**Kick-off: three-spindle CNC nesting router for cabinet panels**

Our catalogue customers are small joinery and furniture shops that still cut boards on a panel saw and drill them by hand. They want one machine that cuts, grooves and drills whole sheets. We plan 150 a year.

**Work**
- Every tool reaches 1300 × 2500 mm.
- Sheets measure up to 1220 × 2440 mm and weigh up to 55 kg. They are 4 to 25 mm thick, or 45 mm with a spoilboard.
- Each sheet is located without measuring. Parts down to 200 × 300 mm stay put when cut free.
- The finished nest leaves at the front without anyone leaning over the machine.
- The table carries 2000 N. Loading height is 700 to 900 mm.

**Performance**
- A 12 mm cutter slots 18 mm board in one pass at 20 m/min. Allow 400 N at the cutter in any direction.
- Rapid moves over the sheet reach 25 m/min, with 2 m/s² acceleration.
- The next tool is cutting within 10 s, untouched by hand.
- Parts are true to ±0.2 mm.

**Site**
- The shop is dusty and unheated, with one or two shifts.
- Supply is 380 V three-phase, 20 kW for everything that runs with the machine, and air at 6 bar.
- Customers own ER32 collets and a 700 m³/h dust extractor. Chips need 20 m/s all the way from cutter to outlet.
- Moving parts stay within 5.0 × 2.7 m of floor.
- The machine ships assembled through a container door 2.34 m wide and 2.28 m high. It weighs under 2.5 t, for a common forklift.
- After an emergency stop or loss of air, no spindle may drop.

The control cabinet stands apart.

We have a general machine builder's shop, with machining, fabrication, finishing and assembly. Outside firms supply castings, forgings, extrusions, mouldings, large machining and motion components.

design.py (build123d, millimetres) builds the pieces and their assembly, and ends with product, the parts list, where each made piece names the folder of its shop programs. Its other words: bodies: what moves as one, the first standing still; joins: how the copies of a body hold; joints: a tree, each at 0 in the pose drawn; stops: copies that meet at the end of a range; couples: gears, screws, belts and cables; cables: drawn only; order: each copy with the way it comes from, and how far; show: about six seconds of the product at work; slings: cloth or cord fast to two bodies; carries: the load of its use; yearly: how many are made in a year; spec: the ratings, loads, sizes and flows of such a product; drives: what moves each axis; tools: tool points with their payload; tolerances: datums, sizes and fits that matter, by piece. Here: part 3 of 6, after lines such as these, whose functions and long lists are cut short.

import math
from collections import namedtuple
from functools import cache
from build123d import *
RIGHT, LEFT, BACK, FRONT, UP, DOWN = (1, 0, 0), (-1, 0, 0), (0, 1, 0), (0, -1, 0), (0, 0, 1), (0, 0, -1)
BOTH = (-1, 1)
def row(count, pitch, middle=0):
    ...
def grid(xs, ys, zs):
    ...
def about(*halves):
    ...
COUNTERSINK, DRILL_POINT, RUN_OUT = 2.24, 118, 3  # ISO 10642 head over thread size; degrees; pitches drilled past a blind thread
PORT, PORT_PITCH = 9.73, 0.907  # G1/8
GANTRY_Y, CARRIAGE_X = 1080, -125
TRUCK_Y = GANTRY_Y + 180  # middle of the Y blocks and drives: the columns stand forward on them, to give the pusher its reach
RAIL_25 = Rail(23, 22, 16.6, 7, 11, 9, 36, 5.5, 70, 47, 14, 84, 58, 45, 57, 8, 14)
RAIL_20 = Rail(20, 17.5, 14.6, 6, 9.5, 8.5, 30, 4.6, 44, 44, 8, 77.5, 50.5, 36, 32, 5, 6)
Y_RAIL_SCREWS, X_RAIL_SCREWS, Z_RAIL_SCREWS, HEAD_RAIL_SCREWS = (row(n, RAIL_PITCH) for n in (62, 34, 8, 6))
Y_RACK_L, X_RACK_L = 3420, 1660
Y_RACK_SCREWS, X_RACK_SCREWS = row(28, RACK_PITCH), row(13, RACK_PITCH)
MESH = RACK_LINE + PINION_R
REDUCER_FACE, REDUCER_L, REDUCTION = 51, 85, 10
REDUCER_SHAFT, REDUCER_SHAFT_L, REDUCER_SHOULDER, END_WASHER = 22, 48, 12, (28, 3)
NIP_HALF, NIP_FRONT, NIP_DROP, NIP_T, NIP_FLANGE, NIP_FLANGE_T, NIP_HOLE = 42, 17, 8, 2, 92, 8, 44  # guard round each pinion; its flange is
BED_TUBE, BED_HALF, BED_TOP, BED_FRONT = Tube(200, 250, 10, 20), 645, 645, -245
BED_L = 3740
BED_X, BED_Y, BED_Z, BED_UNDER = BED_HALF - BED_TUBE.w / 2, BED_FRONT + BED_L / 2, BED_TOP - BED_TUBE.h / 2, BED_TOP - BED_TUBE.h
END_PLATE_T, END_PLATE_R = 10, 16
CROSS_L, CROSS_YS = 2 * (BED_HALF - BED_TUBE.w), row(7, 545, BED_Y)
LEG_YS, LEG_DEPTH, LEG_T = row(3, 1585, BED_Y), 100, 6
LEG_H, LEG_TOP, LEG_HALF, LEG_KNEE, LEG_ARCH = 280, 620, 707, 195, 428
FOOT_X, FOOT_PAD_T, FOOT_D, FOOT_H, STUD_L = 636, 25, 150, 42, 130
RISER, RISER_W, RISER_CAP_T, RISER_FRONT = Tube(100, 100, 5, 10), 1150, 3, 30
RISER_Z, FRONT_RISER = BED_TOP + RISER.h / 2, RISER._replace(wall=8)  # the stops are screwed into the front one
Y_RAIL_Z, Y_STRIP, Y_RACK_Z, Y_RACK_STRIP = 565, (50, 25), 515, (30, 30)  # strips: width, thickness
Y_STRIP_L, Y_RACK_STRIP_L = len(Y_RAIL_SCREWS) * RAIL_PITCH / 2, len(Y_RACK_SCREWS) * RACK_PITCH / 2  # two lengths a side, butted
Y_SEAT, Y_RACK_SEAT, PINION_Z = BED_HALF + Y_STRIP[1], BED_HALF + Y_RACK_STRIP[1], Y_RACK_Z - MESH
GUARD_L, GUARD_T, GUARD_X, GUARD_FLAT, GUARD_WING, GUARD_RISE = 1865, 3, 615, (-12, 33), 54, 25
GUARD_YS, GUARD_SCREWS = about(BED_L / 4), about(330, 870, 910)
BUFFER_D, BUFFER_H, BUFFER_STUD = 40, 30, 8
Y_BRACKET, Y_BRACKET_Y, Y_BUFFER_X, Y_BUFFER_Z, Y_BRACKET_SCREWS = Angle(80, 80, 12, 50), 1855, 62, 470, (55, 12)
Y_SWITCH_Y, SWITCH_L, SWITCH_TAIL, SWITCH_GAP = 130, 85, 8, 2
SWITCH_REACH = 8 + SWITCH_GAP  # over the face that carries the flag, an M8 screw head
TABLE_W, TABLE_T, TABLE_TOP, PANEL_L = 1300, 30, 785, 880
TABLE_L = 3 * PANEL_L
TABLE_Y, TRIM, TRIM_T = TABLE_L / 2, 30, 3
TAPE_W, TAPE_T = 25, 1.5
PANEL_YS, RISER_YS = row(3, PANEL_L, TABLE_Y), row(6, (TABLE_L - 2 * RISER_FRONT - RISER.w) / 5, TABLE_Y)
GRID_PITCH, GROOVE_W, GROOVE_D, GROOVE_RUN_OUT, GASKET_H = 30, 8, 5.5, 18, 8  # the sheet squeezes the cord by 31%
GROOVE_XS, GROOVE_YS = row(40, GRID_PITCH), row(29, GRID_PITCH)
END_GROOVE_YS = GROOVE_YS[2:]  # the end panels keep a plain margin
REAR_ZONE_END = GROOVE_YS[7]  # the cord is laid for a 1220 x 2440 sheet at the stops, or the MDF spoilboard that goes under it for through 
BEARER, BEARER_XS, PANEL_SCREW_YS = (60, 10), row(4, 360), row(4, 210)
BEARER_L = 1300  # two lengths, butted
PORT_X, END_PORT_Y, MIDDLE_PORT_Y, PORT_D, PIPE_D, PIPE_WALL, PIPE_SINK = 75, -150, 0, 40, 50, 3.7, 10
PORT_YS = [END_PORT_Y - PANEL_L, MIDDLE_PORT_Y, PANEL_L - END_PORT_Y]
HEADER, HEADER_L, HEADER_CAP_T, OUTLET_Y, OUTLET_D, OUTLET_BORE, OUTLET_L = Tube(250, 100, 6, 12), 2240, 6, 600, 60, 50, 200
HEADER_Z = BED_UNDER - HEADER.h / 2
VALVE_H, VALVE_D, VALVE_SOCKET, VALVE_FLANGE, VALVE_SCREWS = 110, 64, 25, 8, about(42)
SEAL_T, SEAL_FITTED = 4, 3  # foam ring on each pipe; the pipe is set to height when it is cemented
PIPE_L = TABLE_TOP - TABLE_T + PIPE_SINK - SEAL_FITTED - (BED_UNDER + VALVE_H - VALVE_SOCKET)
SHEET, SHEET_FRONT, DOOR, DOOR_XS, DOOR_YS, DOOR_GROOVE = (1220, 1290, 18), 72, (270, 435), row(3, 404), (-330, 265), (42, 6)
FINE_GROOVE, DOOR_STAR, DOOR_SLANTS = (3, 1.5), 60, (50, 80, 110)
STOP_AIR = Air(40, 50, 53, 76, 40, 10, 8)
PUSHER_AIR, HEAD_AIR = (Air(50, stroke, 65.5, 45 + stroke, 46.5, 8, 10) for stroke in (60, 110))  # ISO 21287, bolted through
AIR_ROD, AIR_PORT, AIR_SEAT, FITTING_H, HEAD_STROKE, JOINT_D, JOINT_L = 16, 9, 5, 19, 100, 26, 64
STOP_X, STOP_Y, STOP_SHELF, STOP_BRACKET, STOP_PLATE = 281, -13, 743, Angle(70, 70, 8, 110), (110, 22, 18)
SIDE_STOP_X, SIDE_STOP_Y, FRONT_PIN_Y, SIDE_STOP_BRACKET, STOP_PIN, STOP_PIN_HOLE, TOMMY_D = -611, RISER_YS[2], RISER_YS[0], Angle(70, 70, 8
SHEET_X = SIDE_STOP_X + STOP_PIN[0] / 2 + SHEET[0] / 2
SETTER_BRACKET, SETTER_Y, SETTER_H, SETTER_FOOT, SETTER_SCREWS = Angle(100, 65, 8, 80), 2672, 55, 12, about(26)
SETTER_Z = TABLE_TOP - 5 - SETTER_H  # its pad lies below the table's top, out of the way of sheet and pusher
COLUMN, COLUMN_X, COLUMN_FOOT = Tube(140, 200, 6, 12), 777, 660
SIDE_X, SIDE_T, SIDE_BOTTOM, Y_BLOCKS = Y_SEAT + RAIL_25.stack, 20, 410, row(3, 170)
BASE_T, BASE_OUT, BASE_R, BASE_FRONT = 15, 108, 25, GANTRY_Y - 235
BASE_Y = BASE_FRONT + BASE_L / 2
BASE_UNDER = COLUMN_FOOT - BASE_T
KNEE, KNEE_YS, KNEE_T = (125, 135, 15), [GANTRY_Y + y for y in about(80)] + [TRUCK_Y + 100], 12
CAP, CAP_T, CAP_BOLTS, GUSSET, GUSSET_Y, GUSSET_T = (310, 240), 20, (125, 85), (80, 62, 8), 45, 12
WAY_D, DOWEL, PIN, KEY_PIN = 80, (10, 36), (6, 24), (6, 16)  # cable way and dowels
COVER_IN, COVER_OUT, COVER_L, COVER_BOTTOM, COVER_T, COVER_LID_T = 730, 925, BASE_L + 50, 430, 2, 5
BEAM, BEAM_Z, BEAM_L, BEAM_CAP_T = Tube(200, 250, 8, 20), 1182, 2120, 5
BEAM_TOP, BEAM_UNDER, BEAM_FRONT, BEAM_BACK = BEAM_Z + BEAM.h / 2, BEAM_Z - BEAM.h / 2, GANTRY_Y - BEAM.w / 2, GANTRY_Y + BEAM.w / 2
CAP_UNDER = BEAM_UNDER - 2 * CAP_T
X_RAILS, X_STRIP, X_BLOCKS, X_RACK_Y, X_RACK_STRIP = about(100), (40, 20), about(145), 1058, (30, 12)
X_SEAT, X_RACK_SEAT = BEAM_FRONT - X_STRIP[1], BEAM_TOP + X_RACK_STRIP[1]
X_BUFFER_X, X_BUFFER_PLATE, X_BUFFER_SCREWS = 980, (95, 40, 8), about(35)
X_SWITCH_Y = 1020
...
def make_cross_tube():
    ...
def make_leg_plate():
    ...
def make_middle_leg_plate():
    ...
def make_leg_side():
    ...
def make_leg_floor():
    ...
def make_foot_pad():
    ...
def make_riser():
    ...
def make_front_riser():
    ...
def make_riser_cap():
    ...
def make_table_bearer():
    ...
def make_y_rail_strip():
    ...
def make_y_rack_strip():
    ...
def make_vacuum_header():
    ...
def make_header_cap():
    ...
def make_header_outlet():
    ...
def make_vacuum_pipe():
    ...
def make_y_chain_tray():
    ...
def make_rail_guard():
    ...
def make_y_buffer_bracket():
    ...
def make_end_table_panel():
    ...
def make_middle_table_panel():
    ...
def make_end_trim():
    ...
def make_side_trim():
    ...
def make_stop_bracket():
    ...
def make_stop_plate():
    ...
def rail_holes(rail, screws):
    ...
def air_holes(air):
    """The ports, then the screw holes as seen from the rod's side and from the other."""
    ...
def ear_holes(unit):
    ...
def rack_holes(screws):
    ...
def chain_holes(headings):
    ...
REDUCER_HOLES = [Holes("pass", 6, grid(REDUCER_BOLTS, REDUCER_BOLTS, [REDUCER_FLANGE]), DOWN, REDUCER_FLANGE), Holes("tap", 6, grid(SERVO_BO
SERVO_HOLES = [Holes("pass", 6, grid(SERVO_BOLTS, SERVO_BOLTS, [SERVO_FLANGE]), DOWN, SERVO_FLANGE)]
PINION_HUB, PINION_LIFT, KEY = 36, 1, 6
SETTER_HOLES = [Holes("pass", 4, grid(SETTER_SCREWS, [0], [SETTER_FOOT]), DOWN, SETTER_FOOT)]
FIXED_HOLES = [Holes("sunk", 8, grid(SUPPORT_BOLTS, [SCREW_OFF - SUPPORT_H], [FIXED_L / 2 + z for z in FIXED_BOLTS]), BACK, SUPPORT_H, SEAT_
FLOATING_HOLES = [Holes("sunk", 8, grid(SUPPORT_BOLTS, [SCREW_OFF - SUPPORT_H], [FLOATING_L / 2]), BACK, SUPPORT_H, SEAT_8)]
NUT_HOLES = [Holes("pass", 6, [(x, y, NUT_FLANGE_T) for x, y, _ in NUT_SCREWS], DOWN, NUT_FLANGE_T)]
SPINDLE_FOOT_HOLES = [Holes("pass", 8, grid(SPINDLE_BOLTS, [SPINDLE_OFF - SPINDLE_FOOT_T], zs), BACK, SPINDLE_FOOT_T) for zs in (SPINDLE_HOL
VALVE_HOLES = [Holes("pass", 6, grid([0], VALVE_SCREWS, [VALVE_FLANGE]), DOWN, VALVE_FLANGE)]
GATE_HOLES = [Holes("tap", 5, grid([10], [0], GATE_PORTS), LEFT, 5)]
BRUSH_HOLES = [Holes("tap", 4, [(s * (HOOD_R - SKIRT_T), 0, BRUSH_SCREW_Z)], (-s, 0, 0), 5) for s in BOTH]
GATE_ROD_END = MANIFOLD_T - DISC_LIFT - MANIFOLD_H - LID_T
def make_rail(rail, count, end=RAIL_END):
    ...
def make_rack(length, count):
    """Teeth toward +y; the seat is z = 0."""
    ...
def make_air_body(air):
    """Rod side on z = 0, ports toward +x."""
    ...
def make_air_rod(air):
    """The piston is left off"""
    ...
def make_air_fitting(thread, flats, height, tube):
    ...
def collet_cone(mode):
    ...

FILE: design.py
@cache
def make_spindle_shaft():
    with BuildPart() as shaft:
        round_bar(SHAFT_D, SHAFT_END, SPINDLE_BODY[1] - 10.1)
        collet_cone(Mode.SUBTRACT)
        bore(21, SHAFT_END, SHAFT_END + 50)
        for s in BOTH:  # spanner flats
            slab((s * 18, s * SHAFT_D), about(SHAFT_D), [SHAFT_END + z for z in FLATS], Mode.SUBTRACT)
    return shaft.part


@cache
def make_collet():
    with BuildPart() as collet:
        collet_cone(Mode.ADD)
        round_bar(32, SHAFT_END - 4, SHAFT_END)
        round_bar(24, SHAFT_END + 32 - COLLET_L, SHAFT_END)
        Hole(BIT_D / 2, 2 * -SHAFT_END)
        slab((0, 20), about(0.4), (SHAFT_END - 10, SHAFT_END + COLLET_L), Mode.SUBTRACT)
    return collet.part


@cache
def make_collet_nut():
    with BuildPart() as nut:
        round_bar(50, SHAFT_END - 8, SHAFT_END + 15)
        chamfer(nut.edges(), 1.5)
        bore(SHAFT_D, SHAFT_END - 4, SHAFT_END + 15)
        bore(24.2, SHAFT_END - 8, SHAFT_END)
        with PolarLocations(25, 6):  # slots for the hook spanner
            slab(about(2.5), about(3), (SHAFT_END - 8, SHAFT_END + 2), Mode.SUBTRACT)
    return nut.part


@cache
def make_router_bit():
    with BuildPart() as bit:
        round_bar(BIT_D, 0, BIT_L)
        with PolarLocations(0, 2):  # two straight flutes
            slab((1.5, BIT_D), (0, BIT_D), (0, 32), Mode.SUBTRACT)
    return bit.part


@cache
def make_dust_hose():
    length, skin = HOSE_TOP - HOSE_BOTTOM, HOSE_BORE / 2 + HOSE_WALL
    ribs = row(int((length - 2 * HOSE_CUFF) / HOSE_PITCH), HOSE_PITCH, length / 2)
    ridge = [(skin + out, z + up) for z in ribs for out, up in ((0, -HOSE_PITCH / 2), (HOSE_RIB, 0))] + [(skin, ribs[-1] + HOSE_PITCH / 2)]
    with BuildPart() as hose:  # the wire helix is drawn as rings
        revolve(outline(Plane.XZ, [(HOSE_BORE / 2, 0), (skin, 0), *ridge, (skin, length), (HOSE_BORE / 2, length)]), Axis.Z)
    return hose.part


@cache
def make_hose_clip():
    inside = HOSE_BORE + 2 * HOSE_WALL
    with BuildPart() as clip:
        round_bar(inside + 2, 0, CLIP_W)
        slab((inside / 2, inside / 2 + 10), about(12), (0, CLIP_W))  # worm housing
        Hole(inside / 2)
    return clip.part


@cache
def make_hood_brush():
    outside = 2 * (HOOD_R - SKIRT_T)
    with BuildPart() as brush:
        with BuildSketch(Plane.XY.offset(BRUSH_BACK - HOOD_H)):
            SlotCenterToCenter(HOOD_SPAN, outside, rotation=90)
            SlotCenterToCenter(HOOD_SPAN, outside - 10, rotation=90, mode=Mode.SUBTRACT)
        extrude(amount=-BRUSH_BACK - BRUSH_H)
        drill(BRUSH_HOLES)
    return brush.part


def chain_link(k):
    """A link from x = 0 to LINK; every second one lies inside its neighbours. Ribs and stops are left off"""
    side, height = CHAIN_W / 2 - (CHAIN_T - 0.1) * k, CHAIN_H - 0.4 * k
    with BuildPart() as link:
        with BuildSketch(*[Plane.XZ.offset(y) for y in about(side - CHAIN_T / 2)]):
            with Locations((LINK / 2, 0)):
                SlotCenterToCenter(LINK, height)
        extrude(amount=CHAIN_T / 2, both=True)
        with Locations(*grid([LINK / 2], [0], about((CHAIN_H - CHAIN_T) / 2))):  # cross bars
            Box(13, 2 * side, CHAIN_T)
        if k == 0:
            with Locations(*[facing((x, s * side, 0), (0, s, 0)) for x in (0, LINK) for s in BOTH]):  # pivots
                round_bar(PIVOT_D, 0, 0.6)
    return link.part


@cache
def make_chain(headings):
    links = [chain_link(k) for k in (0, 1)]
    with BuildPart() as chain:
        add([Pos(x, 0, z) * Rot(0, -a, 0) * links[k % 2] for k, ((x, z), a) in enumerate(zip(pivots(headings), headings))])
        drill(chain_holes(headings))
    return chain.part


@cache
def make_buffer():
    with BuildPart() as buffer:
        round_bar(BUFFER_D, 0, BUFFER_H)
        fillet(buffer.edges().group_by(Axis.Z)[-1], 3)
        round_bar(8, -BUFFER_STUD, 0)
    return buffer.part


@cache
def make_foot():
    with BuildPart() as foot:
        round_bar(FOOT_D, 0, 18)
        fillet(foot.edges().group_by(Axis.Z)[-1], 4)
        round_bar(56, 0, FOOT_H)
        for turn in (45, 135):
            ridge = [(-66, 17), (66, 17), (66, 22), (28, FOOT_H - 6), (-28, FOOT_H - 6), (-66, 22)]
            extrude(outline(Plane.XZ.rotated((0, 0, turn)), ridge), 8, both=True)
        bore(20, FOOT_H - 12, FOOT_H)
    return foot.part


@cache
def make_foot_stud():
    with BuildPart() as stud:
        round_bar(20, 0, STUD_L)
        with BuildSketch(Plane.XY.offset(14)):
            RegularPolygon(15, 6, major_radius=False)
        extrude(amount=13)
    return stud.part


@cache
def make_zone_valve():
    with BuildPart() as valve:
        with BuildSketch():
            SlotOverall(104, VALVE_D, rotation=90)
        extrude(amount=VALVE_FLANGE)
        round_bar(VALVE_D, 0, VALVE_H)
        slab((0, 75), about(22), (25, 75))  # coil
        Hole(PORT_D / 2)
        bore(PIPE_D + 0.2, VALVE_H - VALVE_SOCKET, VALVE_H)
        drill(VALVE_HOLES)
    return valve.part


@cache
def make_zone_gasket(start):
    w, h = GROOVE_XS[-1] - GRID_PITCH / 2, GROOVE_YS[-1] - start
    with BuildPart() as gasket:
        with BuildSketch():
            with Locations((0, start + h / 2)):
                RectangleRounded(w + GROOVE_W, h + GROOVE_W, GROOVE_W / 2)
                Rectangle(w - GROOVE_W, h - GROOVE_W, mode=Mode.SUBTRACT)
        extrude(amount=GASKET_H)
    return gasket.part


@cache
def make_pipe_seal():
    return pipe_piece(PIPE_D, (PIPE_D - PORT_D) / 2, SEAL_T)


@cache
def make_ring_terminal():
    with BuildPart() as terminal:
        round_bar(12, 0, 1)
        slab(about(TERMINAL_D / 2), (-TERMINAL_L, 0), (0, 1))
        with Locations(facing((0, -TERMINAL_L, TERMINAL_D / 2 + 0.5), BACK)):
            round_bar(TERMINAL_D, 0, 11)
        Hole(3.2)
    return terminal.part


@cache
def make_trim_tape(length):
    return strip_piece(length - 2 * TRIM, (TAPE_W, TAPE_T), ())


@cache
def make_grommet(hole, wall):
    with BuildPart() as grommet:
        round_bar(hole + 6, 0, 2)
        fillet(grommet.edges().group_by(Axis.Z)[-1], 1)
        round_bar(hole, -wall - 1, 0)
        Hole(0.45 * hole - 1.5)
    return grommet.part


@cache
def make_cable_gland():
    with BuildPart() as gland:
        extrude(key_socket(25, 0, 0), 17)
        round_bar(24, 0, 27)
        fillet(gland.edges().group_by(Axis.Z)[-1], 4)
        round_bar(20, -8, 0)
        Hole(6.5)
    return gland.part


@cache
def make_gland_nut():
    with BuildPart() as nut:
        extrude(key_socket(26, 0, 0), 6)
        Hole(10)
    return nut.part


@cache
def make_proximity_switch():
    with BuildPart() as switch:
        round_bar(12, 0, SWITCH_L)
        round_bar(8, 0, SWITCH_L + SWITCH_TAIL)
    return switch.part

@cache
def make_boxed_unit(unit, ways=0, rows=1):
    """A bought box, valve or pump on two ears; ways: the sockets or valve slices in each row on its front."""
    w, h, depth = unit
    with BuildPart() as box:
        with BuildSketch():
            RectangleRounded(w, h, 3)
        extrude(amount=depth)
        slab(about(w / 2 + 2 * EAR), about(EAR), (0, EAR_T))
        if ways:
            with GridLocations(w / ways, h / rows, ways, rows):
                round_bar(min(w / ways - 4, h - 6), depth, depth + 6)
        drill(ear_holes(unit))
    return box.part


@cache
def make_tool_setter():
    with BuildPart() as setter:
        round_bar(60, 0, SETTER_FOOT)
        round_bar(44, 0, SETTER_H - 10)
        round_bar(24, 0, SETTER_H)
        drill(SETTER_HOLES)
    return setter.part


def door_shape(style, inset):
    """Outline of a door's groove: arched, plain, or with hollow corners."""
    w, h = DOOR[0] - 2 * inset, DOOR[1] - 2 * inset
    with BuildSketch() as door:
        if style == 0:
            with BuildLine():
                Polyline((-w / 2, h / 2 - 45), (-w / 2, -h / 2), (w / 2, -h / 2), (w / 2, h / 2 - 45))
                ThreePointArc((w / 2, h / 2 - 45), (0, h / 2 + 15), (-w / 2, h / 2 - 45))
            make_face()
        else:
            Rectangle(w, h)
        if style == 2:
            with GridLocations(*DOOR, 2, 2):
                Circle(35 + inset, mode=Mode.SUBTRACT)
    return door.sketch


def fine_grooves():
    """A cross round a star on the right-hand doors, and three slants in a corner of the front middle one."""
    w, h = (size - 2 * DOOR_GROOVE[0] for size in DOOR)
    with BuildSketch() as star:
        Rectangle(w, FINE_GROOVE[0])
        Rectangle(FINE_GROOVE[0], h)
        for size, mode in ((DOOR_STAR, Mode.ADD), (DOOR_STAR - 2 * FINE_GROOVE[0], Mode.SUBTRACT)):
            RegularPolygon(size, 4, mode=mode)
    with BuildSketch() as lines:
        with Locations(*grid(DOOR_XS[2:], DOOR_YS, [0])):
            add(star.sketch)
        for size in DOOR_SLANTS:
            with Locations((DOOR_XS[1] + (w - size) / 2, DOOR_YS[0] - (h - size) / 2)):
                Rectangle(math.hypot(size, size) + 2 * FINE_GROOVE[0], FINE_GROOVE[0], rotation=45)
    return lines.sketch


@cache
def make_workpiece():
    with BuildPart() as sheet:
        Box(*SHEET, align=(Align.CENTER, Align.CENTER, Align.MAX))
        for style, x in enumerate(DOOR_XS):
            outer, inner = door_shape(style, 0), door_shape(style, DOOR_GROOVE[0])
            with BuildSketch():
                with Locations(*grid([x], DOOR_YS, [0])):
                    add(outer)
                    add(inner, mode=Mode.SUBTRACT)
            extrude(amount=-DOOR_GROOVE[1], mode=Mode.SUBTRACT)
        extrude(fine_grooves(), FINE_GROOVE[1], dir=DOWN, mode=Mode.SUBTRACT)
    return sheet.part


# Standard fasteners: head diameter and height, key size

CAP_HEAD = {4: (7, 4, 3), 5: (8.5, 5, 4), 6: (10, 6, 5), 8: (13, 8, 6)}
BUTTON_HEAD = {4: (7.6, 2.2, 2.5), 5: (9.5, 2.75, 3)}
HEXAGON = {5: 8, 6: 10, 8: 13, 10: 16, 12: 18, 16: 24, 20: 30}
BOLT_HEAD_H, WASHER = {6: 4, 8: 5.3, 16: 10}, {6: (6.4, 12, 1.6), 16: (17, 30, 3)}


def key_socket(flats, top, depth):
    with BuildSketch(Plane.XY.offset(top - depth)) as socket:
        RegularPolygon(flats / 2, 6, major_radius=False)
    return socket.sketch


@cache
def make_cap_screw(m, length):
    d, h, key = CAP_HEAD[m]
    with BuildPart() as screw:
        round_bar(d, 0, h)
        round_bar(m, -length, 0)
        extrude(key_socket(key, h, h / 2), h, mode=Mode.SUBTRACT)
    return screw.part


@cache
def make_button_screw(m, length):
    d, h, key = BUTTON_HEAD[m]
    with BuildPart() as screw:
        round_bar(d, 0, h)
        fillet(screw.edges().group_by(Axis.Z)[-1], 0.85 * h)
        round_bar(m, -length, 0)
        extrude(key_socket(key, h, h / 2), h, mode=Mode.SUBTRACT)
    return screw.part


@cache
def make_countersunk_screw(m, length):
    rim = COUNTERSINK * m / 2
    with BuildPart() as screw:
        Cone(m / 2, rim, rim - m / 2, align=(Align.CENTER, Align.CENTER, Align.MAX))
        round_bar(m, -length, 0)
        extrude(key_socket(m - 2, 0, m / 2.5), m, mode=Mode.SUBTRACT)
    return screw.part


@cache
def make_set_screw(m, length):
    with BuildPart() as screw:
        round_bar(m, -length, 0)
        chamfer(screw.edges().group_by(Axis.Z)[0], m / 10)
        extrude(key_socket(m / 2, 0, m / 2), m, mode=Mode.SUBTRACT)
    return screw.part


@cache
def make_threaded_rod(m, length):
    with BuildPart() as rod:
        round_bar(m, -length, 0)
        chamfer(rod.edges(), 0.6)
    return rod.part


@cache
def make_thumb_screw():
    with BuildPart() as screw:
        round_bar(20, 7.5, 11.5)
        chamfer(screw.edges(), 0.5)
        with PolarLocations(10, 24):  # straight knurl
            slab(about(0.4), about(0.4), (7.5, 11.5), Mode.SUBTRACT)
        round_bar(10, 0, 7.5)
        round_bar(5, -10, 0)
    return screw.part


@cache
def make_hex_bolt(m, length):
    with BuildPart() as bolt:
        extrude(key_socket(HEXAGON[m], 0, 0), BOLT_HEAD_H[m])
        round_bar(m, -length, 0)
    return bolt.part


@cache
def make_nut(m, height):
    with BuildPart() as nut:
        extrude(key_socket(HEXAGON[m], 0, 0), height)
        Hole(m / 2)
    return nut.part


@cache
def make_lock_nut():
    with BuildPart() as nut:
        extrude(key_socket(HEXAGON[5], 0, 0), 4.7)
        round_bar(7.5, 0, 6.2)  # collar with the nylon ring
        Hole(5 / 2)
    return nut.part


@cache
def make_washer(m):
    hole, outside, t = WASHER[m]
    return pipe_piece(outside, (outside - hole) / 2, t)


@cache
def make_dowel(d, length):
    with BuildPart() as dowel:
        round_bar(d, 0, length)
        chamfer(dowel.edges(), d / 10)
    return dowel.part


# Where the copies stand

def each(parents, *places):
    return [parent * place for parent in parents for place in places]


def on(parents, *tables):
    """The places of the screws that go through these holes of each parent."""
    return each(parents, *[facing(Vector(p) + Vector(h.way) * h.seat, -Vector(h.way)) for h in tables for p in h.at])


def shifted(xs=(0,), ys=(0,), zs=(0,)):
    return [Pos(p) for p in grid(xs, ys, zs)]


def retracted(air):
    """The place of a reed switch that tells that a cylinder's rod is in."""
    return Pos(air.side / 5, air.side / 2 - 1.5, 20 - air.length)


HALF_TURN, OVER, ROLLED = Rot(0, 0, 180), Rot(180, 0, 0), Rot(0, 180, 0)
TURNS = [Location(), HALF_TURN]
BED_SIDES, GANTRY_SIDES, TRUCKS, BASES = (each([Pos(0, y)], *TURNS) for y in (BED_Y, GANTRY_Y, TRUCK_Y, BASE_Y))  # right, then left
COLUMNS, LEGS = each(GANTRY_SIDES, Pos(COLUMN_X, 0)), shifted(ys=LEG_YS, zs=[BED_UNDER])
CARRIAGE = [Pos(CARRIAGE_X, 0)]
HEADS, MANIFOLD = each(CARRIAGE, *shifted(HEAD_XS)), each(CARRIAGE, Pos(0, HOSE_Y, MANIFOLD_Z))
HOODS = each(HEADS, Pos(0, HOSE_Y + HOOD_SPAN / 2, HOOD_Z))
LEG_FACES = shifted(ys=about((LEG_DEPTH - LEG_T) / 2))
Y_DRIVES = each(TRUCKS, facing((Y_RACK_SEAT, 0, PINION_Z), RIGHT, FRONT))
X_DRIVES = each(CARRIAGE, Pos(0, X_RACK_Y + MESH, X_RACK_SEAT))
DRIVES = Y_DRIVES + X_DRIVES
AT = {}

AT["Bed tube"] = each(BED_SIDES, Pos(BED_X, 0, BED_Z))
AT["Bed end plate"] = each(AT["Bed tube"], *shifted(ys=about((BED_L + END_PLATE_T) / 2)))
AT["Cross tube"] = shifted(ys=CROSS_YS, zs=[BED_Z])
AT["Leg plate"], AT["Middle leg plate"] = each(LEGS[::2], *LEG_FACES), each(LEGS[1:2], *LEG_FACES)
AT["Leg side"] = each(each(LEGS, *TURNS), Pos(LEG_HALF, 0, -LEG_KNEE))
AT["Leg floor"] = each(LEGS, Pos(0, 0, FOOT_PAD_T + LEG_T - LEG_H))
AT["Foot pad"] = each(each(LEGS, *TURNS), Pos(FOOT_X, 0, -LEG_H))
AT["Foot"] = each(AT["Foot pad"], Pos(0, 0, LEG_H - BED_UNDER))
AT["Foot stud"], AT["Foot nut"] = each(AT["Foot"], Pos(0, 0, FOOT_H - 12)), each(AT["Foot pad"], OVER)
AT["Front riser"], AT["Riser"] = shifted(ys=RISER_YS[:1], zs=[RISER_Z]), shifted(ys=RISER_YS[1:], zs=[RISER_Z])
AT["Riser cap"] = each(each(AT["Front riser"] + AT["Riser"], *TURNS), facing((RISER_W / 2 - RISER_CAP_T, 0, 0), RIGHT, BACK))
AT["Table bearer"] = each(each([Pos(0, TABLE_Y, TABLE_TOP - TABLE_T)], *TURNS), *[facing((x, -BEARER_L / 2, 0), UP, BACK) for x in BEARER_XS])
AT["Y rail"] = each(BED_SIDES, facing((Y_SEAT, 0, Y_RAIL_Z), RIGHT, BACK))
AT["Y rack"] = each(BED_SIDES, facing((Y_RACK_SEAT, 0, Y_RACK_Z), RIGHT, FRONT))
AT["Y rail strip"], AT["Y rack strip"] = each(AT["Y rail"], *shifted(about(Y_STRIP_L / 2))), each(AT["Y rack"], *shifted(about(Y_RACK_STRIP_L / 2)))
AT["Y rail screw"], AT["Y rack screw"] = on(AT["Y rail"], rail_holes(RAIL_25, Y_RAIL_SCREWS)), on(AT["Y rack"], *rack_holes(Y_RACK_SCREWS))
AT["Vacuum header"] = [Pos(0, TABLE_Y, HEADER_Z)]
AT["Header cap"] = each(each(AT["Vacuum header"], *TURNS), facing((0, HEADER_L / 2, 0), BACK, RIGHT))
AT["Header outlet"] = each(AT["Vacuum header"], facing((HEADER.w / 2, OUTLET_Y, 0), RIGHT))
AT["Zone valve"] = each(each(shifted(ys=[TABLE_Y + y for y in PORT_YS]), *TURNS), Pos(PORT_X, 0, BED_UNDER))
# The valves' and the table's screws pass into the vacuum, and go in with thread sealant
AT["Zone valve screw"], AT["Vacuum pipe"] = on(AT["Zone valve"], *VALVE_HOLES), each(AT["Zone valve"], Pos(0, 0, VALVE_H - VALVE_SOCKET))
AT["Pipe seal"] = each(AT["Vacuum pipe"], Pos(0, 0, PIPE_L))
AT["Y chain tray"] = [facing((Y_TRAY_X, Y_TRAY_Y, Y_CHAIN_FIXED[1] - CHAIN_H / 2 - TRAY_T), UP, BACK)]
AT["Rail guard"] = each(BED_SIDES, *shifted([GUARD_X], GUARD_YS, [BED_TOP]))
AT["Guard screw, thread lock"] = on(AT["Rail guard"], *GUARD_HOLES)
AT["Y buffer bracket"] = each(BED_SIDES, Pos(BED_HALF, -Y_BRACKET_Y, Y_BUFFER_Z), Pos(BED_HALF, Y_BRACKET_Y, Y_BUFFER_Z) * OVER)
AT["Y bracket screw, thread lock"], AT["Y buffer"] = on(AT["Y buffer bracket"], Y_BRACKET_HOLES[0]), on(AT["Y buffer bracket"], Y_BRACKET_HOLES[1])
AT["Y flag screw"] = on(AT["Bed tube"], BED_TUBE_HOLES[2])

TABLE = [Pos(0, TABLE_Y, TABLE_TOP)]
AT["End table panel"], AT["Middle table panel"] = each(each(TABLE, *TURNS), Pos(0, -PANEL_L)), TABLE
PANELS = AT["End table panel"] + AT["Middle table panel"]
AT["Table screw"] = on(PANELS, *PANEL_HOLES)
ZONES = shifted(about((GROOVE_XS[-1] + GRID_PITCH / 2) / 2), zs=[-GROOVE_D])
AT["Zone gasket"], AT["Short zone gasket"], AT["Middle zone gasket"] = (each([panel], *ZONES) for panel in PANELS)
AT["End trim"] = each(each(TABLE, *TURNS), Pos(0, -TABLE_L / 2) * ROLLED)
AT["Side trim"] = each(each(TABLE, *TURNS), Pos(TABLE_W / 2, 0) * Rot(0, 0, 90) * ROLLED)
AT["End trim tape"], AT["Side trim tape"] = (each(trims, facing((0, TRIM_T, (TRIM + TRIM_T) / 2), FRONT, RIGHT)) for trims in (AT["End trim"], AT["Side trim"]))
AT["Workpiece"] = [Pos(SHEET_X, SHEET_FRONT + SHEET[1] / 2, TABLE_TOP + SHEET[2])]
AT["Stop bracket"] = each(shifted(about(STOP_X), [RISER_FRONT], [STOP_SHELF]), OVER)
AT["Side stop bracket"] = [Pos(-RISER_W / 2, y, STOP_SHELF) * Rot(0, 0, -90) * OVER for y in (SIDE_STOP_Y, FRONT_PIN_Y)]
AT["Stop bracket screw"] = on(AT["Stop bracket"], STOP_BRACKET_HOLES[0])
AT["Stop cylinder screw"] = on(AT["Stop bracket"], STOP_BRACKET_HOLES[1]) + on(AT["Side stop bracket"], SIDE_STOP_HOLES[0])
STOPS = [(-STOP_X, STOP_Y, LEFT), (STOP_X, STOP_Y, RIGHT), (SIDE_STOP_X, SIDE_STOP_Y, FRONT), (SIDE_STOP_X, FRONT_PIN_Y, BACK)]
AT["Stop cylinder"] = AT["Stop rod"] = [facing((x, y, STOP_SHELF - STOP_BRACKET.wall), UP, ports) for x, y, ports in STOPS]
AT["Stop reed switch"] = [at * turn * retracted(STOP_AIR) for at, turn in zip(AT["Stop cylinder"], TURNS[::-1] * 2)]
AT["Stop fitting"], AT["Stop plate"] = on(AT["Stop cylinder"], air_holes(STOP_AIR)[0]), each(AT["Stop rod"][:2], Pos(0, 0, STOP_AIR.reach))
AT["Side stop pin"] = each(AT["Stop rod"][2:], Pos(0, 0, STOP_AIR.reach))
AT["Side stop stud, thread lock"] = each(AT["Side stop pin"], Pos(0, 0, 12))
AT["Stop plate screw, thread lock"] = on(AT["Stop plate"], *STOP_PLATE_HOLES)
LEG_FRONT = BED_Y - LEG_DEPTH / 2
AT["Connector box"], AT["Air regulator"], AT["Air dump valve"] = ([facing((x, LEG_FRONT, z), FRONT, RIGHT)] for x, z in (CONNECTOR_AT, REGULATOR_AT, DUMP_VALVE_AT))
AT["Stop valve"] = [facing((0, RISER_FRONT + RISER.w, RISER_Z), BACK, RIGHT)]
AT["Setter bracket"], AT["Tool setter"] = [Pos(0, RISER_YS[-1] + RISER.w / 2, SETTER_Z) * ROLLED], [Pos(0, SETTER_Y, SETTER_Z)]
AT["Setter screw"] = on(AT["Tool setter"], *SETTER_HOLES)
AT["Riser grommet"] = on(AT["Front riser"], *FRONT_RISER_HOLES[1:3])
AT["Leg grommet"] = each(each([Pos(LEG_WAY[0], BED_Y, LEG_WAY[1])], *TURNS), facing((0, LEG_DEPTH / 2, 0), BACK))
AT["Connector box screw"] = on(AT["Connector box"], *ear_holes(CONNECTOR_BOX)) + on(AT["Air regulator"], *ear_holes(REGULATOR)) + on(AT["Air dump valve"], *ear_holes(DUMP_VALVE))
AT["Stop valve screw"] = on(AT["Stop valve"], *ear_holes(AIR_VALVE))

AT["Y block"] = each(TRUCKS, *[facing((Y_SEAT, y, Y_RAIL_Z), RIGHT, FRONT if y > 0 else BACK) for y in Y_BLOCKS])
AT["Side plate"] = each(TRUCKS, Pos(SIDE_X, 0, Y_RAIL_Z))
AT["Y block screw"] = on(AT["Side plate"], SIDE_PLATE_HOLES[0])
AT["Y oil distributor"] = each(TRUCKS, facing((SIDE_X + SIDE_T, 0, Y_OIL_Z), RIGHT, BACK))
AT["Y distributor screw, thread lock"] = on(AT["Y oil distributor"], *ear_holes(OIL_BLOCK))
AT["Column knee"] = [Pos(0, y, BASE_UNDER) * turn * Pos(SIDE_X + SIDE_T, 0) for turn in TURNS for y in KNEE_YS]
AT["Column base"] = [Pos(COLUMN_X, BASE_Y, COLUMN_FOOT), Pos(-COLUMN_X, BASE_Y, BASE_UNDER) * ROLLED]
AT["Column tube"] = each(COLUMNS, Pos(0, 0, (COLUMN_FOOT + CAP_UNDER) / 2))
AT["Column rib"] = each(each(COLUMNS, *TURNS), Pos(0, COLUMN.h / 2, COLUMN_FOOT))
AT["Cap gusset"] = each(each(COLUMNS, *TURNS), *shifted([COLUMN.w / 2], about(GUSSET_Y), [CAP_UNDER]))
AT["Column cap"], AT["Beam pad"] = each(COLUMNS, Pos(0, 0, CAP_UNDER)), each(COLUMNS, Pos(0, 0, CAP_UNDER + CAP_T))
AT["Beam washer"] = on(AT["Column cap"], CAP_HOLES[0])
AT["Beam bolt"], AT["Beam dowel"] = each(AT["Beam washer"], Pos(0, 0, WASHER[16][2])), each(AT["Column cap"], *shifted(about(CAP_BOLTS[0]), zs=[CAP_T - DOWEL[1] / 2]))
AT["Column grommet"] = each(COLUMNS, Pos(0, 0, BASE_UNDER) * OVER)
AT["Drive cover lid"], AT["Drive cover wall"] = (each(BASES, Pos(COLUMN_X, 0, z)) for z in (BASE_UNDER, COVER_BOTTOM + COVER_H / 2))
AT["Drive cover screw"] = each(on(AT["Drive cover lid"], *COVER_LID_HOLES), Pos(0, 0, BASE_T))
AT["Y switch"] = each(TRUCKS, *[facing((BED_HALF + SWITCH_REACH, y, Y_BUFFER_Z), RIGHT) for y in about(Y_SWITCH_Y)])
AT["Y switch nut"] = each(on(AT["Side plate"], SIDE_PLATE_HOLES[1]), Pos(0, 0, -SIDE_T) * OVER)
AT["Y switch lock nut"] = on(AT["Side plate"], SIDE_PLATE_HOLES[1])
AT["Pinion"] = each(DRIVES, Pos(0, 0, PINION_LIFT))
AT["Pinion washer"] = each(AT["Pinion"], OVER)
AT["Pinion end screw, thread lock"] = each(AT["Pinion washer"], Pos(0, 0, END_WASHER[1]))
AT["Reducer case"] = AT["Reducer output"] = AT["Reducer input"] = each(DRIVES, Pos(0, 0, REDUCER_FACE))
AT["Reducer washer"] = on(AT["Reducer case"], REDUCER_HOLES[0])
AT["Reducer screw, thread lock"] = each(AT["Reducer washer"], Pos(0, 0, WASHER[6][2]))  # they face outward: a spanner tightens them on the machine, once the mesh is set
AT["Pinion guard flange"], AT["Pinion guard wall"] = each(DRIVES, Pos(0, 0, REDUCER_FACE - PLATE_T)), each(DRIVES, Pos(0, 0, NIP_H / 2 - NIP_DROP))
AT["Pinion oiler"] = on(AT["Pinion guard wall"], *OILER_HOLES)
AT["Oiler nut"] = each(AT["Pinion oiler"], Pos(0, 0, -NIP_T) * OVER)
AT["Servo case"] = AT["Servo shaft"] = each(AT["Reducer case"], Pos(0, 0, REDUCER_L))
AT["Servo screw"] = on(AT["Servo case"], *SERVO_HOLES)
AT["Y chain saddle"] = [facing((Y_CHAIN_X, TRUCK_Y + Y_SADDLE_Y, Y_CHAIN_Z - CHAIN_H / 2 - SADDLE_T), UP, BACK)]
AT["Saddle screw"] = each(on(AT["Y chain saddle"], SADDLE_HOLES[1]), Pos(0, 0, SIDE_T))
AT["Saddle nut"] = each(AT["Saddle screw"], Pos(0, 0, -SIDE_T - SADDLE_T) * OVER)
AT["Y chain"] = [facing((Y_CHAIN_X, Y_CHAIN_START, Y_CHAIN_Z), UP, BACK)]
AT["Y chain screw"] = on(AT["Y chain"], *chain_holes(Y_CHAIN))
AT["Y chain nut"] = each(AT["Y chain screw"], Pos(0, 0, -CHAIN_T - TRAY_T) * OVER)

AT["Beam tube"] = [Pos(0, GANTRY_Y, BEAM_Z)]
AT["Beam cap"] = each(GANTRY_SIDES, facing((BEAM_L / 2, 0, BEAM_Z), RIGHT, BACK))
AT["Hand hole cover"] = each(AT["Beam cap"], Pos(0, 0, BEAM_CAP_T + HAND_COVER_T))
AT["Hand hole screw, thread lock"] = on(AT["Hand hole cover"], *HAND_COVER_HOLES)
AT["X rail strip"] = AT["X rail"] = [facing((0, X_SEAT, BEAM_Z + z), FRONT, RIGHT) for z in X_RAILS]
AT["X rack strip"] = AT["X rack"] = [Pos(0, X_RACK_Y, X_RACK_SEAT)]
AT["X rail screw"], AT["X rack screw"] = on(AT["X rail"], rail_holes(RAIL_25, X_RAIL_SCREWS)), on(AT["X rack"], *rack_holes(X_RACK_SCREWS))
AT["X chain tray"] = [Pos(X_TRAY_X, X_CHAIN_AT[1], X_CHAIN_FIXED[1] - CHAIN_H / 2 - TRAY_T)]
AT["X buffer plate"] = [facing((x, BEAM_FRONT - X_BUFFER_PLATE[2], BEAM_Z), FRONT, RIGHT) for x in about(X_BUFFER_X)]
AT["X buffer screw"], AT["X buffer"], AT["X flag screw"] = on(AT["X buffer plate"], X_BUFFER_HOLES[0]), AT["X buffer plate"], on(AT["Beam tube"], BEAM_HOLES[-1])
AT["Pusher valve"], AT["Beam sensor hub"], AT["Oil pump"] = ([facing((x, BEAM_BACK, BEAM_Z + z), BACK, LEFT)] for x, z in (PUSHER_VALVE_AT, BEAM_HUB_AT, OIL_PUMP_AT))
AT["Beam unit screw, thread lock"] = on(AT["Pusher valve"], *ear_holes(AIR_VALVE)) + on(AT["Beam sensor hub"], *ear_holes(SENSOR_HUB)) + on(AT["Oil pump"], *ear_holes(OIL_PUMP))
AT["Beam grommet"], AT["Beam lead grommet"] = (on(AT["Beam tube"], BEAM_HOLES[k]) for k in (1, 2))
AT["Pusher bracket"] = shifted(about(PUSHER_X), [BEAM_BACK], [PUSHER_SHELF])
AT["Pusher rib"] = each(AT["Pusher bracket"], *shifted(about((HANGER_W - HANGER_RIB_T) / 2), [HANGER_T]))
AT["Pusher bracket screw"], AT["Pusher block screw"] = on(AT["Pusher bracket"], PUSHER_BRACKET_HOLES[0]), on(AT["Pusher bracket"], PUSHER_BRACKET_HOLES[1])
AT["Pusher cylinder"] = AT["Pusher rod"] = [facing((s * PUSHER_X, PUSHER_AIR_Y, PUSHER_SHELF - PUSHER_AIR.length), DOWN, (-s, 0, 0)) for s in BOTH]
AT["Pusher fitting"], AT["Pusher cylinder screw"] = (on(AT["Pusher cylinder"], air_holes(PUSHER_AIR)[k]) for k in (0, 1))
AT["Pusher reed switch"] = each(AT["Pusher cylinder"][:1], HALF_TURN * retracted(PUSHER_AIR))
AT["Pusher bar"], AT["Pusher stem"] = [Pos(0, PUSHER_Y, PUSHER_TOP - PUSHER_BAR.h / 2)], shifted(about(PUSHER_X), [PUSHER_Y], [PUSHER_TOP])
AT["Pusher cap"] = each(each(AT["Pusher bar"], *TURNS), facing((PUSHER_L / 2 - PUSHER_CAP_T, 0, 0), RIGHT, BACK))
AT["Pusher gusset"] = each(each(each(AT["Pusher stem"], Pos(0, PUSHER_GUSSET_Y)), *TURNS), Pos(STEM_SIDE / 2 + PUSHER_GUSSET_GAP, 0))
AT["Pusher screw, thread lock"] = each(on(AT["Pusher stem"], STEM_HOLES[2]), Pos(0, 0, PUSHER_BAR.wall))
AT["Pusher joint"], AT["Pusher rail"] = on(AT["Pusher stem"], STEM_HOLES[1]), each(AT["Pusher stem"], facing((0, STEM_SEAT, STEM_RAIL_Z), FRONT, UP))
AT["Pusher rail screw"], AT["Pusher block"] = on(AT["Pusher rail"], rail_holes(RAIL_25, PUSHER_RAIL_SCREWS)), each(AT["Pusher rail"], Pos(-PUSHER_AIR.stroke / 2, 0) * HALF_TURN)
AT["Pusher stop rod, thread lock"] = each(on(AT["Pusher stem"], STEM_HOLES[3]), Pos(0, 0, STOP_ROD_L - STOP_ROD_IN))
AT["Pusher stop nut"] = each(on(AT["Pusher bracket"], PUSHER_BRACKET_HOLES[3]), Pos(0, 0, PUSHER_DROP))
AT["Pusher stop lock nut"] = each(AT["Pusher stop nut"], Pos(0, 0, 8.4))
AT["Pusher strip"] = [Pos(0, PUSHER_Y, PUSHER_TOP - PUSHER_BAR.h - PUSHER_STRIP[2]) * OVER]
AT["Pusher strip screw, thread lock"] = on(AT["Pusher strip"], *PUSHER_STRIP_HOLES)

AT["X block"] = each(AT["X rail"], *[Pos(CARRIAGE_X + x, 0) * turn for x, turn in zip(X_BLOCKS, TURNS)])
AT["Carriage plate"] = each(CARRIAGE, Pos(0, CARRIAGE_Y, BEAM_Z))
AT["X block screw"], AT["Shelf screw"] = on(AT["Carriage plate"], CARRIAGE_HOLES[0]), on(AT["Carriage plate"], CARRIAGE_HOLES[1])
AT["Tower rib"], AT["Tower rib screw"] = each(AT["Carriage plate"], Pos(0, PLATE_T, TOWER_RIB_Z)), on(AT["Carriage plate"], CARRIAGE_HOLES[7])
AT["Cable bridge"] = each(CARRIAGE, Pos(0, BRIDGE_Y, X_CHAIN_AT[2]))
AT["Bridge screw, thread lock"], AT["Cable gland"] = (on(AT["Cable bridge"], holes) for holes in BRIDGE_HOLES)
AT["Gland nut"] = each(AT["Cable gland"], Pos(0, 0, -BRIDGE_T) * OVER)
AT["X motor shelf"] = each(CARRIAGE, Pos(0, CARRIAGE_Y + PLATE_T, SHELF_Z))
AT["X switch"], AT["X switch nut"] = each(CARRIAGE, Pos(0, X_SWITCH_Y, BEAM_TOP + SWITCH_REACH)), each(CARRIAGE, Pos(0, X_SWITCH_Y, SHELF_Z - PLATE_T / 2) * OVER)
AT["X switch lock nut"] = on(AT["X motor shelf"], SHELF_HOLES[0])
AT["X dog"] = each(AT["Carriage plate"], *[facing((x, PLATE_T, 0), BACK, UP) for x in about(X_DOG_X)])
AT["X dog screw"] = on(AT["X dog"], *DOG_HOLES)
AT["Carriage cheek"] = each(AT["Carriage plate"], Pos(Z_RAIL_X, 0, CHEEK_Z), Pos(-Z_RAIL_X, 0, CHEEK_Z) * ROLLED)

AT["Cheek screw"] = on(AT["Carriage cheek"], CHEEK_HOLES[0])
AT["Cheek dowel"] = each(on(AT["Carriage plate"], CARRIAGE_HOLES[8]), Pos(0, 0, -PIN[1] / 2))
AT["Z rail"] = each(CARRIAGE, *[facing((x, Z_SEAT, BEAM_Z + CHEEK_Z), FRONT, UP) for x in about(Z_RAIL_X)])
AT["Z rail screw"] = on(AT["Z rail"], rail_holes(RAIL_20, Z_RAIL_SCREWS))
AT["Z buffer seat"] = each(AT["Carriage plate"], *[facing((Z_DOG_X, 0, z), FRONT, x) for z, x in zip(Z_BUFFER_ZS, (RIGHT, LEFT))])
AT["Buffer seat screw"], AT["Z buffer"] = (on(AT["Z buffer seat"], holes) for holes in BUFFER_SEAT_HOLES)
AT["Z switch"] = each(CARRIAGE, *[facing((Z_SWITCH_X, SLIDE_Y + PLATE_T + SWITCH_REACH, z), BACK) for z in Z_SWITCH_ZS])
AT["Z switch nut"] = on(AT["Carriage plate"], CARRIAGE_HOLES[4])
AT["Z switch lock nut"] = each(AT["Z switch nut"], Pos(0, 0, -PLATE_T) * OVER)
AT["Ball screw"] = AT["Fixed support"] = AT["Fixed bearing ring"] = each(CARRIAGE, Pos(0, SCREW_Y, SCREW_TOP))
AT["Floating support"] = AT["Floating bearing ring"] = each(CARRIAGE, Pos(0, SCREW_Y, SCREW_BOTTOM - FLOATING_L))
AT["Support screw"] = on(AT["Fixed support"], *FIXED_HOLES) + on(AT["Floating support"], *FLOATING_HOLES)
AT["Screw lock nut"], AT["Coupling"] = each(AT["Ball screw"], Pos(0, 0, FIXED_L)), each(AT["Ball screw"], Pos(0, 0, JOURNAL_L + COUPLING_LIFT))
AT["Z motor plate"] = AT["Z servo case"] = AT["Z servo shaft"] = each(CARRIAGE, Pos(0, SCREW_Y, BEAM_Z + TOWER_TOP + MOTOR_PLATE_T))
AT["Z servo case"] = each(AT["Z servo case"], HALF_TURN)
AT["Motor plate screw"], AT["Z servo screw"] = on(AT["Z motor plate"], MOTOR_PLATE_HOLES[0]), on(AT["Z servo case"], *SERVO_HOLES)
AT["Chain arm"] = each(CARRIAGE, Pos(ARM_X, CARRIAGE_Y + PLATE_T, ARM_BOTTOM))
AT["Chain arm screw, thread lock"] = on(AT["Chain arm"], *ARM_HOLES)
AT["X chain"] = each(CARRIAGE, Pos(X_CHAIN_AT))
AT["X chain saddle"] = each(AT["X chain"], Pos(LINK / 2 - SADDLE_CHAIN_X, 0, -CHAIN_H / 2 - SADDLE_T))
AT["X chain screw"] = on(AT["X chain"], *chain_holes(X_CHAIN))
AT["X chain nut"] = each(AT["X chain screw"], Pos(0, 0, -CHAIN_T - TRAY_T) * OVER)
AT["Earth terminal"] = [facing((BED_EARTH[0], LEG_FRONT, BED_EARTH[1]), FRONT, LEFT), *[facing((x, BEAM_BACK, BEAM_Z + BEAM_EARTH[1]), BACK, RIGHT) for x in BEAM_EARTH[0]],
                        *each(AT["Carriage plate"], *[facing((x, PLATE_T, CARRIAGE_EARTH[1]), BACK, RIGHT) for x in CARRIAGE_EARTH[0]]),
                        *each(CARRIAGE, facing((-BAR_L / 2, ROD_Y, SLIDE_TOP + POST_EARTH), RIGHT, FRONT))]  # on bare metal: bed, beam twice, carriage twice, dust manifold
AT["Earth screw"] = each(AT["Earth terminal"], Pos(0, 0, 1))
AT["Carriage sensor hub"], AT["Oil distributor"] = (each(AT["Carriage plate"], facing((x, PLATE_T, z), BACK, LEFT)) for x, z in (CARRIAGE_HUB_AT, OIL_BLOCK_AT))
AT["Carriage unit screw, thread lock"] = on(AT["Carriage sensor hub"], *ear_holes(SENSOR_HUB)) + on(AT["Oil distributor"], *ear_holes(OIL_BLOCK))

AT["Z block"] = each(AT["Z rail"], *[Pos(SLIDE_TOP + z - BEAM_Z - CHEEK_Z, 0) * turn for z, turn in zip(Z_BLOCKS, TURNS[::-1])])
AT["Z plate"] = each(CARRIAGE, Pos(0, SLIDE_Y, SLIDE_TOP))
AT["Z block screw"], AT["Housing screw"], AT["Stop lug screw"] = (on(AT["Z plate"], SLIDE_HOLES[k]) for k in (0, 1, 5))
AT["Ball nut"] = AT["Nut housing"] = each(CARRIAGE, Pos(0, SCREW_Y, NUT_Z))
AT["Ball nut screw"] = on(AT["Ball nut"], *NUT_HOLES)
AT["Z dog"] = each(CARRIAGE, facing((Z_DOG_X, SLIDE_Y + PLATE_T, Z_DOG_Z), BACK, RIGHT))
AT["Z dog screw"], AT["Z flag screw"] = on(AT["Z dog"], *Z_DOG_HOLES), each(CARRIAGE, facing((Z_SWITCH_X, SLIDE_Y + PLATE_T, Z_FLAG_Z), BACK))
AT["Z oil distributor"] = each(AT["Z plate"], facing((Z_OIL_AT[0], PLATE_T, Z_OIL_AT[1]), BACK, UP))
AT["Z distributor screw, thread lock"] = on(AT["Z oil distributor"], *ear_holes(OIL_BLOCK))
AT["Head rail"] = each(HEADS, *[facing((x, SLIDE_Y, SLIDE_TOP - SLIDE_H / 2), FRONT, UP) for x in HEAD_RAILS])
AT["Head rail screw"] = on(AT["Head rail"], rail_holes(RAIL_20, HEAD_RAIL_SCREWS))
AT["Stop lug"] = each(HEADS, Pos(0, SLIDE_Y, STOP_LUG_Z) * HALF_TURN)
AT["Stop lug dowel"] = each(AT["Stop lug"], *[facing((x, -PIN[1] / 2, 0), BACK) for x in LUG_SCREWS[0]])
AT["Stop bolt"] = each(HEADS, Pos(0, ROD_Y, LUG_Z - LUG[2] / 2 - HEAD_STROKE - STOP_SCREW_L) * OVER)  # set from below, between the rails, with a key through a tube spanner
AT["Stop bolt nut"] = each(HEADS, Pos(0, ROD_Y, STOP_LUG_Z - LUG[2] / 2) * OVER)
AT["Cylinder bar"] = each(CARRIAGE, Pos(0, ROD_Y, SLIDE_TOP))
AT["Bar screw"] = on(AT["Cylinder bar"], BAR_HOLES[0])
AT["Head cylinder"] = AT["Head rod"] = each(HEADS, facing((0, ROD_Y, SLIDE_TOP + PLATE_T), DOWN, FRONT))
AT["Head check valve"], AT["Head fitting"] = (each(AT["Head cylinder"], facing(p, RIGHT, DOWN)) for p in air_holes(HEAD_AIR)[0].at)  # in the lower port, and in the upper
AT["Head cylinder screw"] = on(AT["Head cylinder"], air_holes(HEAD_AIR)[2])
AT["Reed switch"] = each(AT["Head cylinder"], *[Pos(s * HEAD_AIR.side / 5, HEAD_AIR.side / 2 - 1.5, z) for s, z in zip(BOTH, (-20, 20 - HEAD_AIR.length))])
AT["Floating joint"], AT["Head lug"] = each(HEADS, Pos(0, ROD_Y, LUG_Z + LUG[2] / 2)), each(HEADS, Pos(0, HEAD_Y + HEAD_T, LUG_Z))
AT["Head block"] = each(AT["Head rail"], *[Pos(HEAD_Z + z - SLIDE_TOP + SLIDE_H / 2, 0) * turn for z, turn in zip(HEAD_BLOCKS, TURNS[::-1])])
AT["Head plate"] = each(HEADS, Pos(0, HEAD_Y, HEAD_Z))
AT["Head block screw"], AT["Head lug screw"] = on(AT["Head plate"], HEAD_HOLES[0]), on(AT["Head plate"], HEAD_HOLES[1])
AT["Head lug dowel"] = each(AT["Head lug"], *[facing((x, PIN[1] / 2, 0), FRONT) for x in LUG_SCREWS[0]])
AT["Spindle key pin"] = each(AT["Head plate"], *[facing((0, KEY_PIN[1] - KEY_PIN_OUT, z), FRONT) for z in KEY_PIN_ZS])
AT["Spindle case"] = AT["Spindle shaft"] = AT["Collet"] = AT["Collet nut"] = each(HEADS, Pos(0, SPINDLE_Y, HEAD_Z))
AT["Spindle screw, thread lock"], AT["Router bit"] = on(AT["Spindle case"], SPINDLE_FOOT_HOLES[0]), each(AT["Spindle case"], Pos(0, 0, BIT_TIP))

AT["Hood deck"] = AT["Hood skirt"] = AT["Hood brush"] = HOODS
AT["Hood collar"], AT["Hood spigot"] = each(HOODS, Pos(0, HOOD_SPAN / 2)), each(HOODS, Pos(0, -HOOD_SPAN / 2))
AT["Hood flange"], AT["Skirt lug"] = each(AT["Hood collar"], Pos(0, 0, COLLAR_H)), each(HOODS, *shifted(SKIRT_LUG_XS, zs=[-HOOD_T]))
AT["Hood screw, thread lock"], AT["Skirt thumb screw"], AT["Brush screw"] = on(AT["Hood flange"], *HOOD_FLANGE_HOLES), on(HOODS, *DECK_HOLES), on(HOODS, *SKIRT_HOLES)
AT["Manifold floor"] = AT["Manifold rear wall"] = AT["Manifold front wall"] = MANIFOLD
AT["Manifold post"] = each(AT["Cylinder bar"], *shifted((-BAR_L / 2 - POST_T, BAR_L / 2)))
AT["Post screw"] = each(on(AT["Cylinder bar"], *BAR_HOLES[2:]), Pos(0, 0, POST_T))
AT["Manifold spigot"] = each(MANIFOLD, *shifted(HEAD_XS, zs=[-SPIGOT_L]))
AT["Lid strip"], AT["Manifold lid"] = each(MANIFOLD, *shifted(ys=about(LID_STRIP_Y), zs=[MANIFOLD_H])), each(MANIFOLD, Pos(0, 0, MANIFOLD_H))
AT["Lid screw, thread lock"], AT["Duct spigot"] = on(AT["Manifold lid"], *LID_HOLES), each(AT["Manifold lid"], Pos(0, DUCT_Y, LID_T))
AT["Gate cylinder"] = [head * Pos(0, HOSE_Y, LID_TOP) * turn for head, turn in zip(HEADS, (TURNS[0], *TURNS))]
AT["Gate rod"] = [gate * Pos(0, 0, lift) for gate, lift in zip(AT["Gate cylinder"], GATE_LIFT)]
AT["Gate cylinder nut"], AT["Gate fitting"] = each(AT["Gate cylinder"], Pos(0, 0, -LID_T) * OVER), on(AT["Gate cylinder"], *GATE_HOLES)
AT["Gate disc"] = each(AT["Gate rod"], Pos(0, 0, GATE_ROD_END + DISC_LIFT))
AT["Gate disc nut"], AT["Gate disc lock nut"] = each(AT["Gate disc"], Pos(0, 0, DISC_T)), each(AT["Gate disc"], OVER)
AT["Valve island"] = each(MANIFOLD, facing((0, MANIFOLD_DEPTH / 2, ISLAND_Z), BACK, LEFT))
AT["Island screw, thread lock"] = on(AT["Valve island"], *ear_holes(VALVE_ISLAND))
AT["Island nut"] = each(AT["Island screw, thread lock"], Pos(0, 0, -EAR_T - MANIFOLD_T) * OVER)
AT["Dust hose"] = each(HEADS, Pos(0, HOSE_Y, HOSE_BOTTOM))
AT["Lower hose clip"], AT["Upper hose clip"] = (each(HEADS, Pos(0, HOSE_Y, z) * Rot(0, 0, 20)) for z in (HOSE_BOTTOM + 2, HOSE_TOP - 2 - CLIP_W))

if __name__ == "__main__":
    assembly = Compound(children=[
        *[place * make_bed_tube() for place in AT["Bed tube"]],  # Bed tube
        *[place * make_bed_end_plate() for place in AT["Bed end plate"]],  # Bed end plate
        *[place * make_cross_tube() for place in AT["Cross tube"]],  # Cross tube
        *[place * make_leg_plate() for place in AT["Leg plate"]],  # Leg plate
        *[place * make_middle_leg_plate() for place in AT["Middle leg plate"]],  # Middle leg plate
        *[place * make_leg_side() for place in AT["Leg side"]],  # Leg side
        *[place * make_leg_floor() for place in AT["Leg floor"]],  # Leg floor
        *[place * make_foot_pad() for place in AT["Foot pad"]],  # Foot pad
        *[place * make_foot() for place in AT["Foot"]],  # Foot
        *[place * make_foot_stud() for place in AT["Foot stud"]],  # Foot stud
        *[place * make_nut(20, 18) for place in AT["Foot nut"]],  # Foot nut
        *[place * make_front_riser() for place in AT["Front riser"]],  # Front riser
        *[place * make_riser() for place in AT["Riser"]],  # Riser
        *[place * make_riser_cap() for place in AT["Riser cap"]],  # Riser cap
        *[place * make_table_bearer() for place in AT["Table bearer"]],  # Table bearer
        *[place * make_rail(RAIL_25, len(Y_RAIL_SCREWS)) for place in AT["Y rail"]],  # Y rail
        *[place * make_rack(Y_RACK_L, len(Y_RACK_SCREWS)) for place in AT["Y rack"]],  # Y rack
        *[place * make_y_rail_strip() for place in AT["Y rail strip"]],  # Y rail strip
        *[place * make_y_rack_strip() for place in AT["Y rack strip"]],  # Y rack strip
        *[place * make_cap_screw(6, 25) for place in AT["Y rail screw"]],  # Y rail screw
        *[place * make_cap_screw(6, 20) for place in AT["Y rack screw"]],  # Y rack screw
        *[place * make_vacuum_header() for place in AT["Vacuum header"]],  # Vacuum header
        *[place * make_header_cap() for place in AT["Header cap"]],  # Header cap
        *[place * make_header_outlet() for place in AT["Header outlet"]],  # Header outlet
        *[place * make_zone_valve() for place in AT["Zone valve"]],  # Zone valve
        *[place * make_cap_screw(6, 16) for place in AT["Zone valve screw"]],  # Zone valve screw
        *[place * make_vacuum_pipe() for place in AT["Vacuum pipe"]],  # Vacuum pipe
        *[place * make_pipe_seal() for place in AT["Pipe seal"]],  # Pipe seal
        *[place * make_y_chain_tray() for place in AT["Y chain tray"]],  # Y chain tray
        *[place * make_rail_guard() for place in AT["Rail guard"]],  # Rail guard
        *[place * make_button_screw(5, 12) for place in AT["Guard screw, thread lock"]],  # Guard screw, thread lock
        *[place * make_y_buffer_bracket() for place in AT["Y buffer bracket"]],  # Y buffer bracket
        *[place * make_cap_screw(8, 20) for place in AT["Y bracket screw, thread lock"]],  # Y bracket screw, thread lock
        *[place * make_buffer() for place in AT["Y buffer"]],  # Y buffer
        *[place * make_cap_screw(8, 16) for place in AT["Y flag screw"]],  # Y flag screw
        *[place * make_end_table_panel() for place in AT["End table panel"]],  # End table panel
        *[place * make_middle_table_panel() for place in AT["Middle table panel"]],  # Middle table panel
        *[place * make_countersunk_screw(6, 35) for place in AT["Table screw"]],  # Table screw
        *[place * make_zone_gasket(END_GROOVE_YS[0]) for place in AT["Zone gasket"]],  # Zone gasket
        *[place * make_zone_gasket(REAR_ZONE_END) for place in AT["Short zone gasket"]],  # Short zone gasket
        *[place * make_zone_gasket(GROOVE_YS[0]) for place in AT["Middle zone gasket"]],  # Middle zone gasket
        *[place * make_end_trim() for place in AT["End trim"]],  # End trim
        *[place * make_side_trim() for place in AT["Side trim"]],  # Side trim
        *[place * make_trim_tape(TABLE_W) for place in AT["End trim tape"]],  # End trim tape
        *[place * make_trim_tape(TABLE_L) for place in AT["Side trim tape"]],  # Side trim tape
        *[place * make_workpiece() for place in AT["Workpiece"]],  # Workpiece
        *[place * make_stop_bracket() for place in AT["Stop bracket"]],  # Stop bracket
        *[place * make_cap_screw(8, 16) for place in AT["Stop bracket screw"]],  # Stop bracket screw
        *[place * make_cap_screw(6, 20) for place in AT["Stop cylinder screw"]],  # Stop cylinder screw
        *[place * make_air_body(STOP_AIR) for place in AT["Stop cylinder"]],  # Stop cylinder
        *[place * make_air_rod(STOP_AIR) for place in AT["Stop rod"]],  # Stop rod
        *[place * make_air_fitting(PORT, 13, FITTING_H, 6) for place in AT["Stop fitting"]],  # Stop fitting
        *[place * make_stop_plate() for place in AT["Stop plate"]],  # Stop plate
        *[place * make_cap_screw(8, 20) for place in AT["Stop plate screw, thread lock"]],  # Stop plate screw, thread lock
